**Hand-over after the customer visit: forced-air heat sink for one IGBT**

The customer builds power converters and needs a heat sink for a single IGBT that loses 100 W. They want 3,000 a year.

**Device.** Its base is 40 mm square. The chips sit in a central row about 15 mm wide and 36 mm long, in line with the air flow. The sink's contact face must be flat within 0.05 mm.

**Cooling.** The converter's duct delivers air at 4 m/s and up to 40 °C. At full loss the contact face may run 45 K above that air. Load swings between idle and full through the working day. The converter may be mounted in any attitude.

**Fixing.** Four sprung M4 screws with 9 mm washers, on a 51 x 87 mm pattern centred on the device, pull the sink onto it with 300 N in all. They are driven from the air side. The air flows along the 87 mm direction. Nothing may bend permanently. The sink must be earthed through one of these screws.

**Room.** 90 mm across the air flow, 110 mm along it and 32 mm high, contact face included. The converter's frame has a 45 mm square opening round the device and stands 1.5 mm proud of the device's base, so the sink must clear it. The sink may weigh 220 g at most, since it hangs on the frame.

**Service.** Dust is blown out with an air line, so air gaps must be 2 mm or wider.

**Maker.** A thermal hardware shop with milling, turning, stamping, sheet cutting, skiving, brazing, soldering and press work. Its regular suppliers cover die casting, extrusion, forging, plating, anodising and ready-made cooling components.

**Design reasoning**

## What 100 W in a narrow strip asks for

The heat enters through a strip 15 mm wide, but the air needs a surface many times larger. There are two problems: enough surface within 220 g, and getting the heat sideways to it. The mechanical load is 300 N, or 75 N a screw, pulling the sink's corners toward the device.

## Getting the heat to the air and out to the edges

**1. Many thin fins, 26 of 0.5 mm at 3.1 mm pitch.** The gap is 2.6 mm, which an air line can clear. The fins are 21.5 mm high and 98 mm long. Less the screw pockets, they give about 1,020 cm². With an estimated 50 W/m²K and 87% fin efficiency, the surface runs 100 / (50 x 0.102 x 0.87) = 23 K above the passing air. The air itself warms by about 16 K, or 8 K on average. That uses 31 K of the 45 K and leaves 14 K for spreading.

An extruded section would need fins of about 1.2 mm at this depth. At the same gap only 21 fit in 80 mm, and they add about 62 g, which breaks the mass limit. Separate stamped fins need a die that 3,000 a year does not repay. Skiving cuts thin fins from the base's own metal, so there is no joint at the root.

**2. Heat pipes in the base, not a thicker base.** In a plain 4 mm aluminium base, about 41 W flows out to each side of the strip through a band some 42 mm long. The drop is 41 x 0.0325 / (2 x 200 x 0.042 x 0.004) = 20 K, which is too much. A 6 mm base loses 13 K and leaves almost nothing for the rest of the path. A 7 mm base still loses 11 K and, with a face raised 1.9 mm for the device, weighs about 223 g. Pipes carry the sideways flow for a few kelvin.

**3. Four pipes, laid across the fins.** Laid along the fins, pipes at this pitch would cover only the middle 12. Laid across, they pass over 24 of the 26. At 10 mm pitch all four lie under the chip row. The mean load is 25 W a pipe. If nothing evened it out, the inner two would each take 10/36 of the heat, or 28 W. Each is rated at 35 W. A sintered wick returns the water by capillary pressure, so the sink does not depend on one attitude.

## Burying the pipes in 4 mm of aluminium

**4. Base 80 x 98 x 4 mm, aluminium 6063-T6.** The grooves are 3 mm deep, which leaves a 1 mm floor over the fin roots. One more millimetre of base would add 21 g and take the plated sink past its limit. The same shape in copper would weigh over 400 g.

**5. Grooves that fit a stock pipe.** The pipe is a 6 mm tube flattened to 3 x 7.8 mm, 75 mm long. The groove is 8.1 x 76 mm with 1.5 mm floor corners, which follow the pipe's round sides and keep the solder thin.

**6. Pipes pressed to one height under the plate.** Stock pipes vary by 0.15 mm in thickness. A die presses the middle of each to 2.6 mm, so even a 2.85 mm pipe is reshaped. This leaves four flats about 6.8 mm wide, all level, with 0.05 mm of solder above and below.

## A raised face for the device

**7. Copper contact plate, 42 x 42 x 2.2 mm.** Bare pipes would leave the device bearing on narrow strips below the frame. The plate gives one flat face, evens the load between the pipes and stands 1.9 mm above the base. Its edge break leaves 41.4 mm of flat for the 40 mm device.

**8. A shallow seat locates it.** The seat is 42.2 mm square and 0.45 mm deep, and the plate enters by 0.3 mm. The plate therefore cannot drift more than 0.1 mm while the solder is molten. Round reliefs of 2.5 mm clear its square corners.

**9. Thin solder on the pipes, thicker on the aluminium.** The main path, plate to pipe, has 0.05 mm. The lands between the grooves have 0.15 mm, because copper and aluminium expand differently: over 40 K the plate's edge moves 21 x 0.000006 x 40 = 0.005 mm against the base.

**10. Tin-bismuth solder, reflowed at 170 °C.** It melts at 138 °C, against a contact face of 85 °C at the brief's limit. A common tin-silver-copper solder needs about 240 °C, where the water in the pipes reaches some 33 bar; at 170 °C it is about 8 bar.

## Screws that must pass through the fins

**11. Four pockets, 13 mm wide and 11 mm long.** Each removes the ends of four fins and leaves 1 mm between the cutter and the fins that stand. A pocket is open at the end and at the fin tips, so a driver reaches the screw. It goes 1 mm into the base to give a clean seat for the 9 mm washer. The holes are 4.8 mm, coarse clearance for M4.

**12. Strength under the clamp.** At the pocket's inner wall the lever is 5.5 mm and the floor is 13 x 3 mm: 75 x 5.5 / (13 x 3² / 6) = 21 MPa, against a yield of about 170 MPa. Across the grooves the fins act as ribs. Even with the clamp taken at the centre line, the fins alone see 150 x 43.5 / (26 x 0.5 x 21.5² / 6) = 6.5 MPa. Bent the other way, the fins do not help. Counting only the 55.8 mm of full-thickness base beyond the plate's seat gives 150 x 25.5 / (55.8 x 4² / 6) = 26 MPa.

**13. Nickel plating, about 10 µm.** Solder does not wet bare aluminium. Nickel also conducts, so an earthing screw works; anodising would fail on both counts.

## Making the pieces

- **Finned base:** skived from 98 x 8 mm flat bar. The fins use 0.5 x 21.5 / 3.1 = 3.5 mm of it and the base 4 mm, which leaves 0.5 mm to face off. Pockets and holes are machined from the fin side with a comb between the fins; grooves and seat are milled from the flat side. Nickel goes on last.
- **Contact plate:** laser cut from 2.5 mm copper sheet and tumbled, with no die to pay for. The 0.3 mm over finished thickness is skimmed off after soldering, so the joint's errors do not reach the contact face.
- **Heat pipes:** bought sealed and tested. They are never cut or welded here.

## Assembly, all joints in one reflow

1. Set the plated base on the comb, fins down, and dose solder paste into the grooves.
2. Lay in the four pipes, pinched ends to one side, and press them home with a stepped die that stops on the base.
3. Lay a fluxed solder preform, 42 x 42 x 0.15 mm, in the seat and put the plate on it.
4. Spring-clamp the plate onto the pipes, reflow at 170 °C and let it cool clamped.
5. Wash, skim the contact face, break its edges and treat the copper against tarnish.
6. Test each unit thermally.

## Check against the brief

| Target | Verdict |
| --- | --- |
| 45 K at 100 W, 4 m/s | To be tested; about 0.4 K/W, or 40 K, by calculation |
| Any attitude | To be tested at full load; the wick is chosen for it |
| Daily load swings | Open: the solder on the lands must change before it is tested, see below |
| Flat within 0.05 mm | To be tested on the first batch; the final skim sets it |
| 90 x 110 x 32 mm | Met: 80 x 98 x 27.4 mm |
| 220 g | Met: about 190 g, plus some 10 g of nickel and a little solder |
| Clear a 1.5 mm frame, 45 mm opening | Met: 1.9 mm above the base, 1.85 mm above the pipes; 42 mm plate |
| M4 on 51 x 87 mm, 9 mm washers, air-side access | Met |
| 300 N without permanent bending | Met: about 26 MPa at the worst section, against 170 MPa |
| Earthing through a screw | To be tested, with a toothed washer on the nickel |
| Gaps of 2 mm or more | Met: 2.6 mm |
| 3,000 a year | Met: the only dedicated die is the stepped one that presses the pipes |

The weakest spot is the solder on the lands. A 40 K swing puts an estimated 26 MPa of shear at its edge, close to the solder's strength of about 30 MPa. The joint from plate to pipes is copper to copper and does not share this mismatch. The pipes' own joints to the aluminium do, and life under deep cycling is unproven. The 30 MPa holds for a single pull, so daily swings are likely to crack the solder on the lands. Before release that joint needs a deeper seat with thicker solder, or a more compliant bond, and the cycle life has to be worked out for it and for the pipes' joints.

Pressing the pipes also narrows their vapour space under the plate, so the 35 W rating needs confirming on pressed pipes. The last 10 mm at each pinched end is necked and carries little heat. With all four on one side, the outer fins there run cooler.

design.py (build123d, millimetres) builds the pieces and their assembly, and ends with product, the parts list, where each made piece names the folder of its shop programs. Its other words: bodies: what moves as one, the first standing still; joins: how the copies of a body hold; order: each copy with the way it comes from, and how far; stands: false if it is held, hung or bolted down; mounted: what a wall, door or bench holds; set: formed after fitting; part_of: the larger machine; carries: the load of its use; yearly: how many are made in a year; spec: the ratings, loads, sizes and flows of such a product.

FILE: design.py
"""Skived heat sink with four embedded heat pipes, contact face up."""
from math import cos, pi

from build123d import *


# Base: X runs across the fins, Y along them
BASE_W = 80
BASE_L = 98
BASE_T = 4
EDGE_BREAK = 0.2

FIN_COUNT = 26
FIN_PITCH = 3.1
FIN_T = 0.5
FIN_H = 21.5
SINK_H = BASE_T + FIN_H

# Fixing holes: ISO 273 coarse clearance for M4 screws
HOLE_D = 4.8
HOLE_PITCH_X = 51
HOLE_PITCH_Y = 87

# Screw pockets, each through four fins; the floor seats an ISO 7089 M4 washer
POCKET_W = 13  # the cutter stays 1 clear of the fins that stand, which may bow
POCKET_L = 11
POCKET_PITCH_X = 16 * FIN_PITCH
POCKET_R = 4.5  # corner radius
POCKET_FLOOR_T = 3

# Heat pipes: a stock flattened section, within 0.15 each way
PIPE_COUNT = 4
PIPE_PITCH = 10
PIPE_L = 75
PIPE_W = 7.8
PIPE_T = 3  # flattened thickness
TAPER_L = 6
NECK_L = 4
NECK_W = 3.5
PINCH_R = 1.5
PINCH_T = 0.8
PINCH_FROM_TIP = 2.5

# Grooves
GROOVE_L = 76
GROOVE_W = 8.1  # the widest pipe keeps 0.13 of play after plating
GROOVE_DEPTH = PIPE_T
GROOVE_R = PIPE_T / 2  # the floor fits the pipe's round sides
RIM_BREAK = 0.1
GROOVE_YS = [(i - (PIPE_COUNT - 1) / 2) * PIPE_PITCH for i in range(PIPE_COUNT)]

# Contact plate: the device's base bears on its top
PLATE_SIDE = 42
PLATE_T = 2.2
PLATE_BREAK = 0.3

# A shallow seat in the base locates the plate while the solder is molten
SEAT_PLAY = 0.1
SEAT_SIDE = PLATE_SIDE + 2 * SEAT_PLAY
SEAT_DEPTH = 0.45
RELIEF_D = 2.5  # clears the plate's square corners
RELIEF_PITCH = SEAT_SIDE - 1.6

# Bond lines: the plate lies on the pipes, which hold it off the seat's floor
PIPE_BOND = 0.05  # under and over each pipe
LAND_BOND = 0.15  # thicker, since copper and aluminium expand unlike
PLATE_SUNK = SEAT_DEPTH - LAND_BOND
PLATE_RISE = PLATE_T - PLATE_SUNK

# Under the plate all four pipes are pressed to one height in their grooves
PRESSED_T = GROOVE_DEPTH - PLATE_SUNK - 2 * PIPE_BOND
PRESS_RAMP = 0.8

# Duty: the device's loss, 25 W a pipe at most; about 0.4 K/W by calculation with air ducted in at 4 m/s
WATTS = 100
CLAMP_NEWTONS = 300


def make_finned_base():
    """Origin in the middle of the flat face; the fins hang toward -Z."""
    with BuildPart() as base:
        with BuildSketch():
            Rectangle(BASE_W, BASE_L)
        extrude(amount=-BASE_T)

        with BuildSketch(Plane.XY.offset(-BASE_T)):
            with GridLocations(FIN_PITCH, 0, FIN_COUNT, 1):
                Rectangle(FIN_T, BASE_L)
        extrude(amount=-FIN_H)

        with BuildSketch(Plane.XY.offset(-POCKET_FLOOR_T)):
            with GridLocations(POCKET_PITCH_X, BASE_L, 2, 2):
                RectangleRounded(POCKET_W, 2 * POCKET_L, POCKET_R)
        extrude(amount=-SINK_H, mode=Mode.SUBTRACT)

        with GridLocations(HOLE_PITCH_X, HOLE_PITCH_Y, 2, 2):
            Hole(HOLE_D / 2)
        chamfer(base.faces().sort_by(Axis.Z)[-1].edges(), EDGE_BREAK)

        # Pipe grooves
        with BuildSketch():
            with Locations([(0, y) for y in GROOVE_YS]):
                SlotOverall(GROOVE_L, GROOVE_W)
        extrude(amount=-GROOVE_DEPTH, mode=Mode.SUBTRACT)
        floors, *_, rims = base.edges(Select.LAST).group_by(Axis.Z)
        fillet(floors, GROOVE_R)
        chamfer(rims, RIM_BREAK)

        # Plate seat; the grooves' rims are broken in it too
        with BuildSketch():
            Rectangle(SEAT_SIDE, SEAT_SIDE)
            with GridLocations(RELIEF_PITCH, RELIEF_PITCH, 2, 2):
                Circle(RELIEF_D / 2)
        extrude(amount=-SEAT_DEPTH, mode=Mode.SUBTRACT)
        seat_edges = base.edges(Select.LAST).group_by(Axis.Z)[0].filter_by(Axis.X)
        chamfer(seat_edges.filter_by_position(Axis.Y, -PLATE_SIDE / 2, PLATE_SIDE / 2), RIM_BREAK)
    return base.part


def make_heat_pipe():
    """The outside of a sealed copper pipe with wick and water; axis along X, fill tube at +X."""
    round_x = -PIPE_L / 2 + PIPE_W / 2
    tip_x = PIPE_L / 2
    neck_x = tip_x - NECK_L
    bead_x = tip_x - NECK_W / 2
    taper_x = neck_x - TAPER_L
    with BuildPart() as pipe:
        with BuildSketch(Plane.YZ.offset(round_x)):
            SlotOverall(PIPE_W, PIPE_T)
        extrude(amount=taper_x - round_x)

        # Swaged down to the fill tube
        for share in (0, 0.25, 0.5, 0.75, 1):
            with BuildSketch(Plane.YZ.offset(taper_x + share * TAPER_L)):
                SlotOverall(NECK_W + (PIPE_W - NECK_W) * cos(share * pi / 2) ** 2, PIPE_T)
        loft()
        with BuildSketch(Plane.YZ.offset(neck_x)):
            SlotOverall(NECK_W, PIPE_T)
        extrude(amount=bead_x - neck_x)

        # Both ends are welded shut and rounded
        for x, width, turn in ((round_x, PIPE_W, 180), (bead_x, NECK_W, -180)):
            with BuildSketch(Plane.YZ.offset(x)):
                SlotOverall(width, PIPE_T)
                split(bisect_by=Plane.YZ)
            revolve(axis=Axis((x, 0, 0), (0, 0, 1)), revolution_arc=turn)

        # The pinch that holds the vacuum
        with BuildSketch(Plane.XZ):
            with Locations((tip_x - PINCH_FROM_TIP, 0)):
                with GridLocations(0, PINCH_T + 2 * PINCH_R, 1, 2):
                    Circle(PINCH_R)
        extrude(amount=PIPE_W, both=True, mode=Mode.SUBTRACT)

        # The flat that the die presses for the plate
        with BuildSketch(Plane.XZ):
            flat_x, flat_z = SEAT_SIDE / 2, PRESSED_T - PIPE_T / 2
            Polygon((-flat_x, flat_z), (flat_x, flat_z), (flat_x + PRESS_RAMP, PIPE_T / 2),
                    (-flat_x - PRESS_RAMP, PIPE_T / 2), align=None)
        extrude(amount=PIPE_W, both=True, mode=Mode.SUBTRACT)
    return pipe.part


def make_contact_plate():
    """Origin in the middle of the soldered face."""
    with BuildPart() as plate:
        # Flat underneath
        with BuildSketch():
            Rectangle(PLATE_SIDE, PLATE_SIDE)
        extrude(amount=PLATE_T)
        chamfer(plate.edges().group_by(Axis.Z)[-1], PLATE_BREAK)
    return plate.part


if __name__ == "__main__":
    finned_base = make_finned_base()
    heat_pipe = make_heat_pipe()
    contact_plate = make_contact_plate()
    assembly = Compound(children=[
        Location((0, 0, SINK_H)) * finned_base,  # Finned base-1
        *[Location((0, y, SINK_H - GROOVE_DEPTH + PIPE_BOND + PIPE_T / 2)) * heat_pipe for y in GROOVE_YS],  # Heat pipe
        Location((0, 0, SINK_H - PLATE_SUNK)) * contact_plate,  # Contact plate-1
    ])

PIPES = [f"Heat pipe-{i + 1}" for i in range(PIPE_COUNT)]

product = {
    "name": "Heat pipe IGBT heat sink",
    "yearly": 3000,
    "pieces": {
        "Finned base": {"folder": "finned_base", "material": "aluminium 6063-T6", "finish": "nickel"},
        "Heat pipe": {"bought": f"heat pipe 6 x {PIPE_L}, flattened to {PIPE_T} x {PIPE_W}, sintered wick, 35 W",
                      "material": "copper", "finish": "copper", "grams": 6, "set": True},  # pressed in its groove
        "Contact plate": {"folder": "contact_plate", "material": "copper ETP", "finish": "copper"},
    },
    "bodies": {"sink": ["Finned base-1", *PIPES, "Contact plate-1"]},
    # Tin-bismuth, all joints in one reflow at 170 C; the solder and its bead round the plate are not drawn
    "joins": [
        *[[pipe, "Finned base-1", "solder"] for pipe in PIPES],
        *[["Contact plate-1", pipe, "solder"] for pipe in PIPES],
        ["Contact plate-1", "Finned base-1", "solder"],
    ],
    "order": [
        {"put": ["Finned base-1"]},
        # Laid in paste, then pressed home by a stepped die that stops on the base; a comb between the fins bears the force
        {"put": PIPES, "from": [0, 0, 1], "travel": 10},
        # On a fluxed solder preform of its own size, 0.15 thick; a spring clamp holds it on the pipes until it has cooled
        {"put": ["Contact plate-1"], "from": [0, 0, 1], "travel": 10},
    ],
    "part_of": "power converter",
    # The plate bears on the device, and four screws in the pockets draw the base toward it
    "stands": False,
    "mounted": ["Contact plate-1"],
    "carries": [{"on": ["Finned base-1"], "newtons": CLAMP_NEWTONS, "way": [0, 0, 1]}],
    "spec": {
        "size": [BASE_W, BASE_L, SINK_H + PLATE_RISE],
        "grams": 190,
        # Each screw's share of that force, on its pocket's floor
        "loads": [{"on": "Finned base-1", "newtons": CLAMP_NEWTONS / 4, "way": [0, 0, 1],
                   "at": [x * HOLE_PITCH_X / 2, y * HOLE_PITCH_Y / 2, SINK_H - POCKET_FLOOR_T]}
                  for x in (-1, 1) for y in (-1, 1)],
        "watts_lost": WATTS,
        "cooling": "forced air",
        # Both faces are the equipment's own, and follow no module standard
        "mates": [
            ["Finned base-1", f"holes {HOLE_PITCH_X} x {HOLE_PITCH_Y}"],
            ["Contact plate-1", f"contact face {PLATE_SIDE} x {PLATE_SIDE}"],
        ],
    },
}
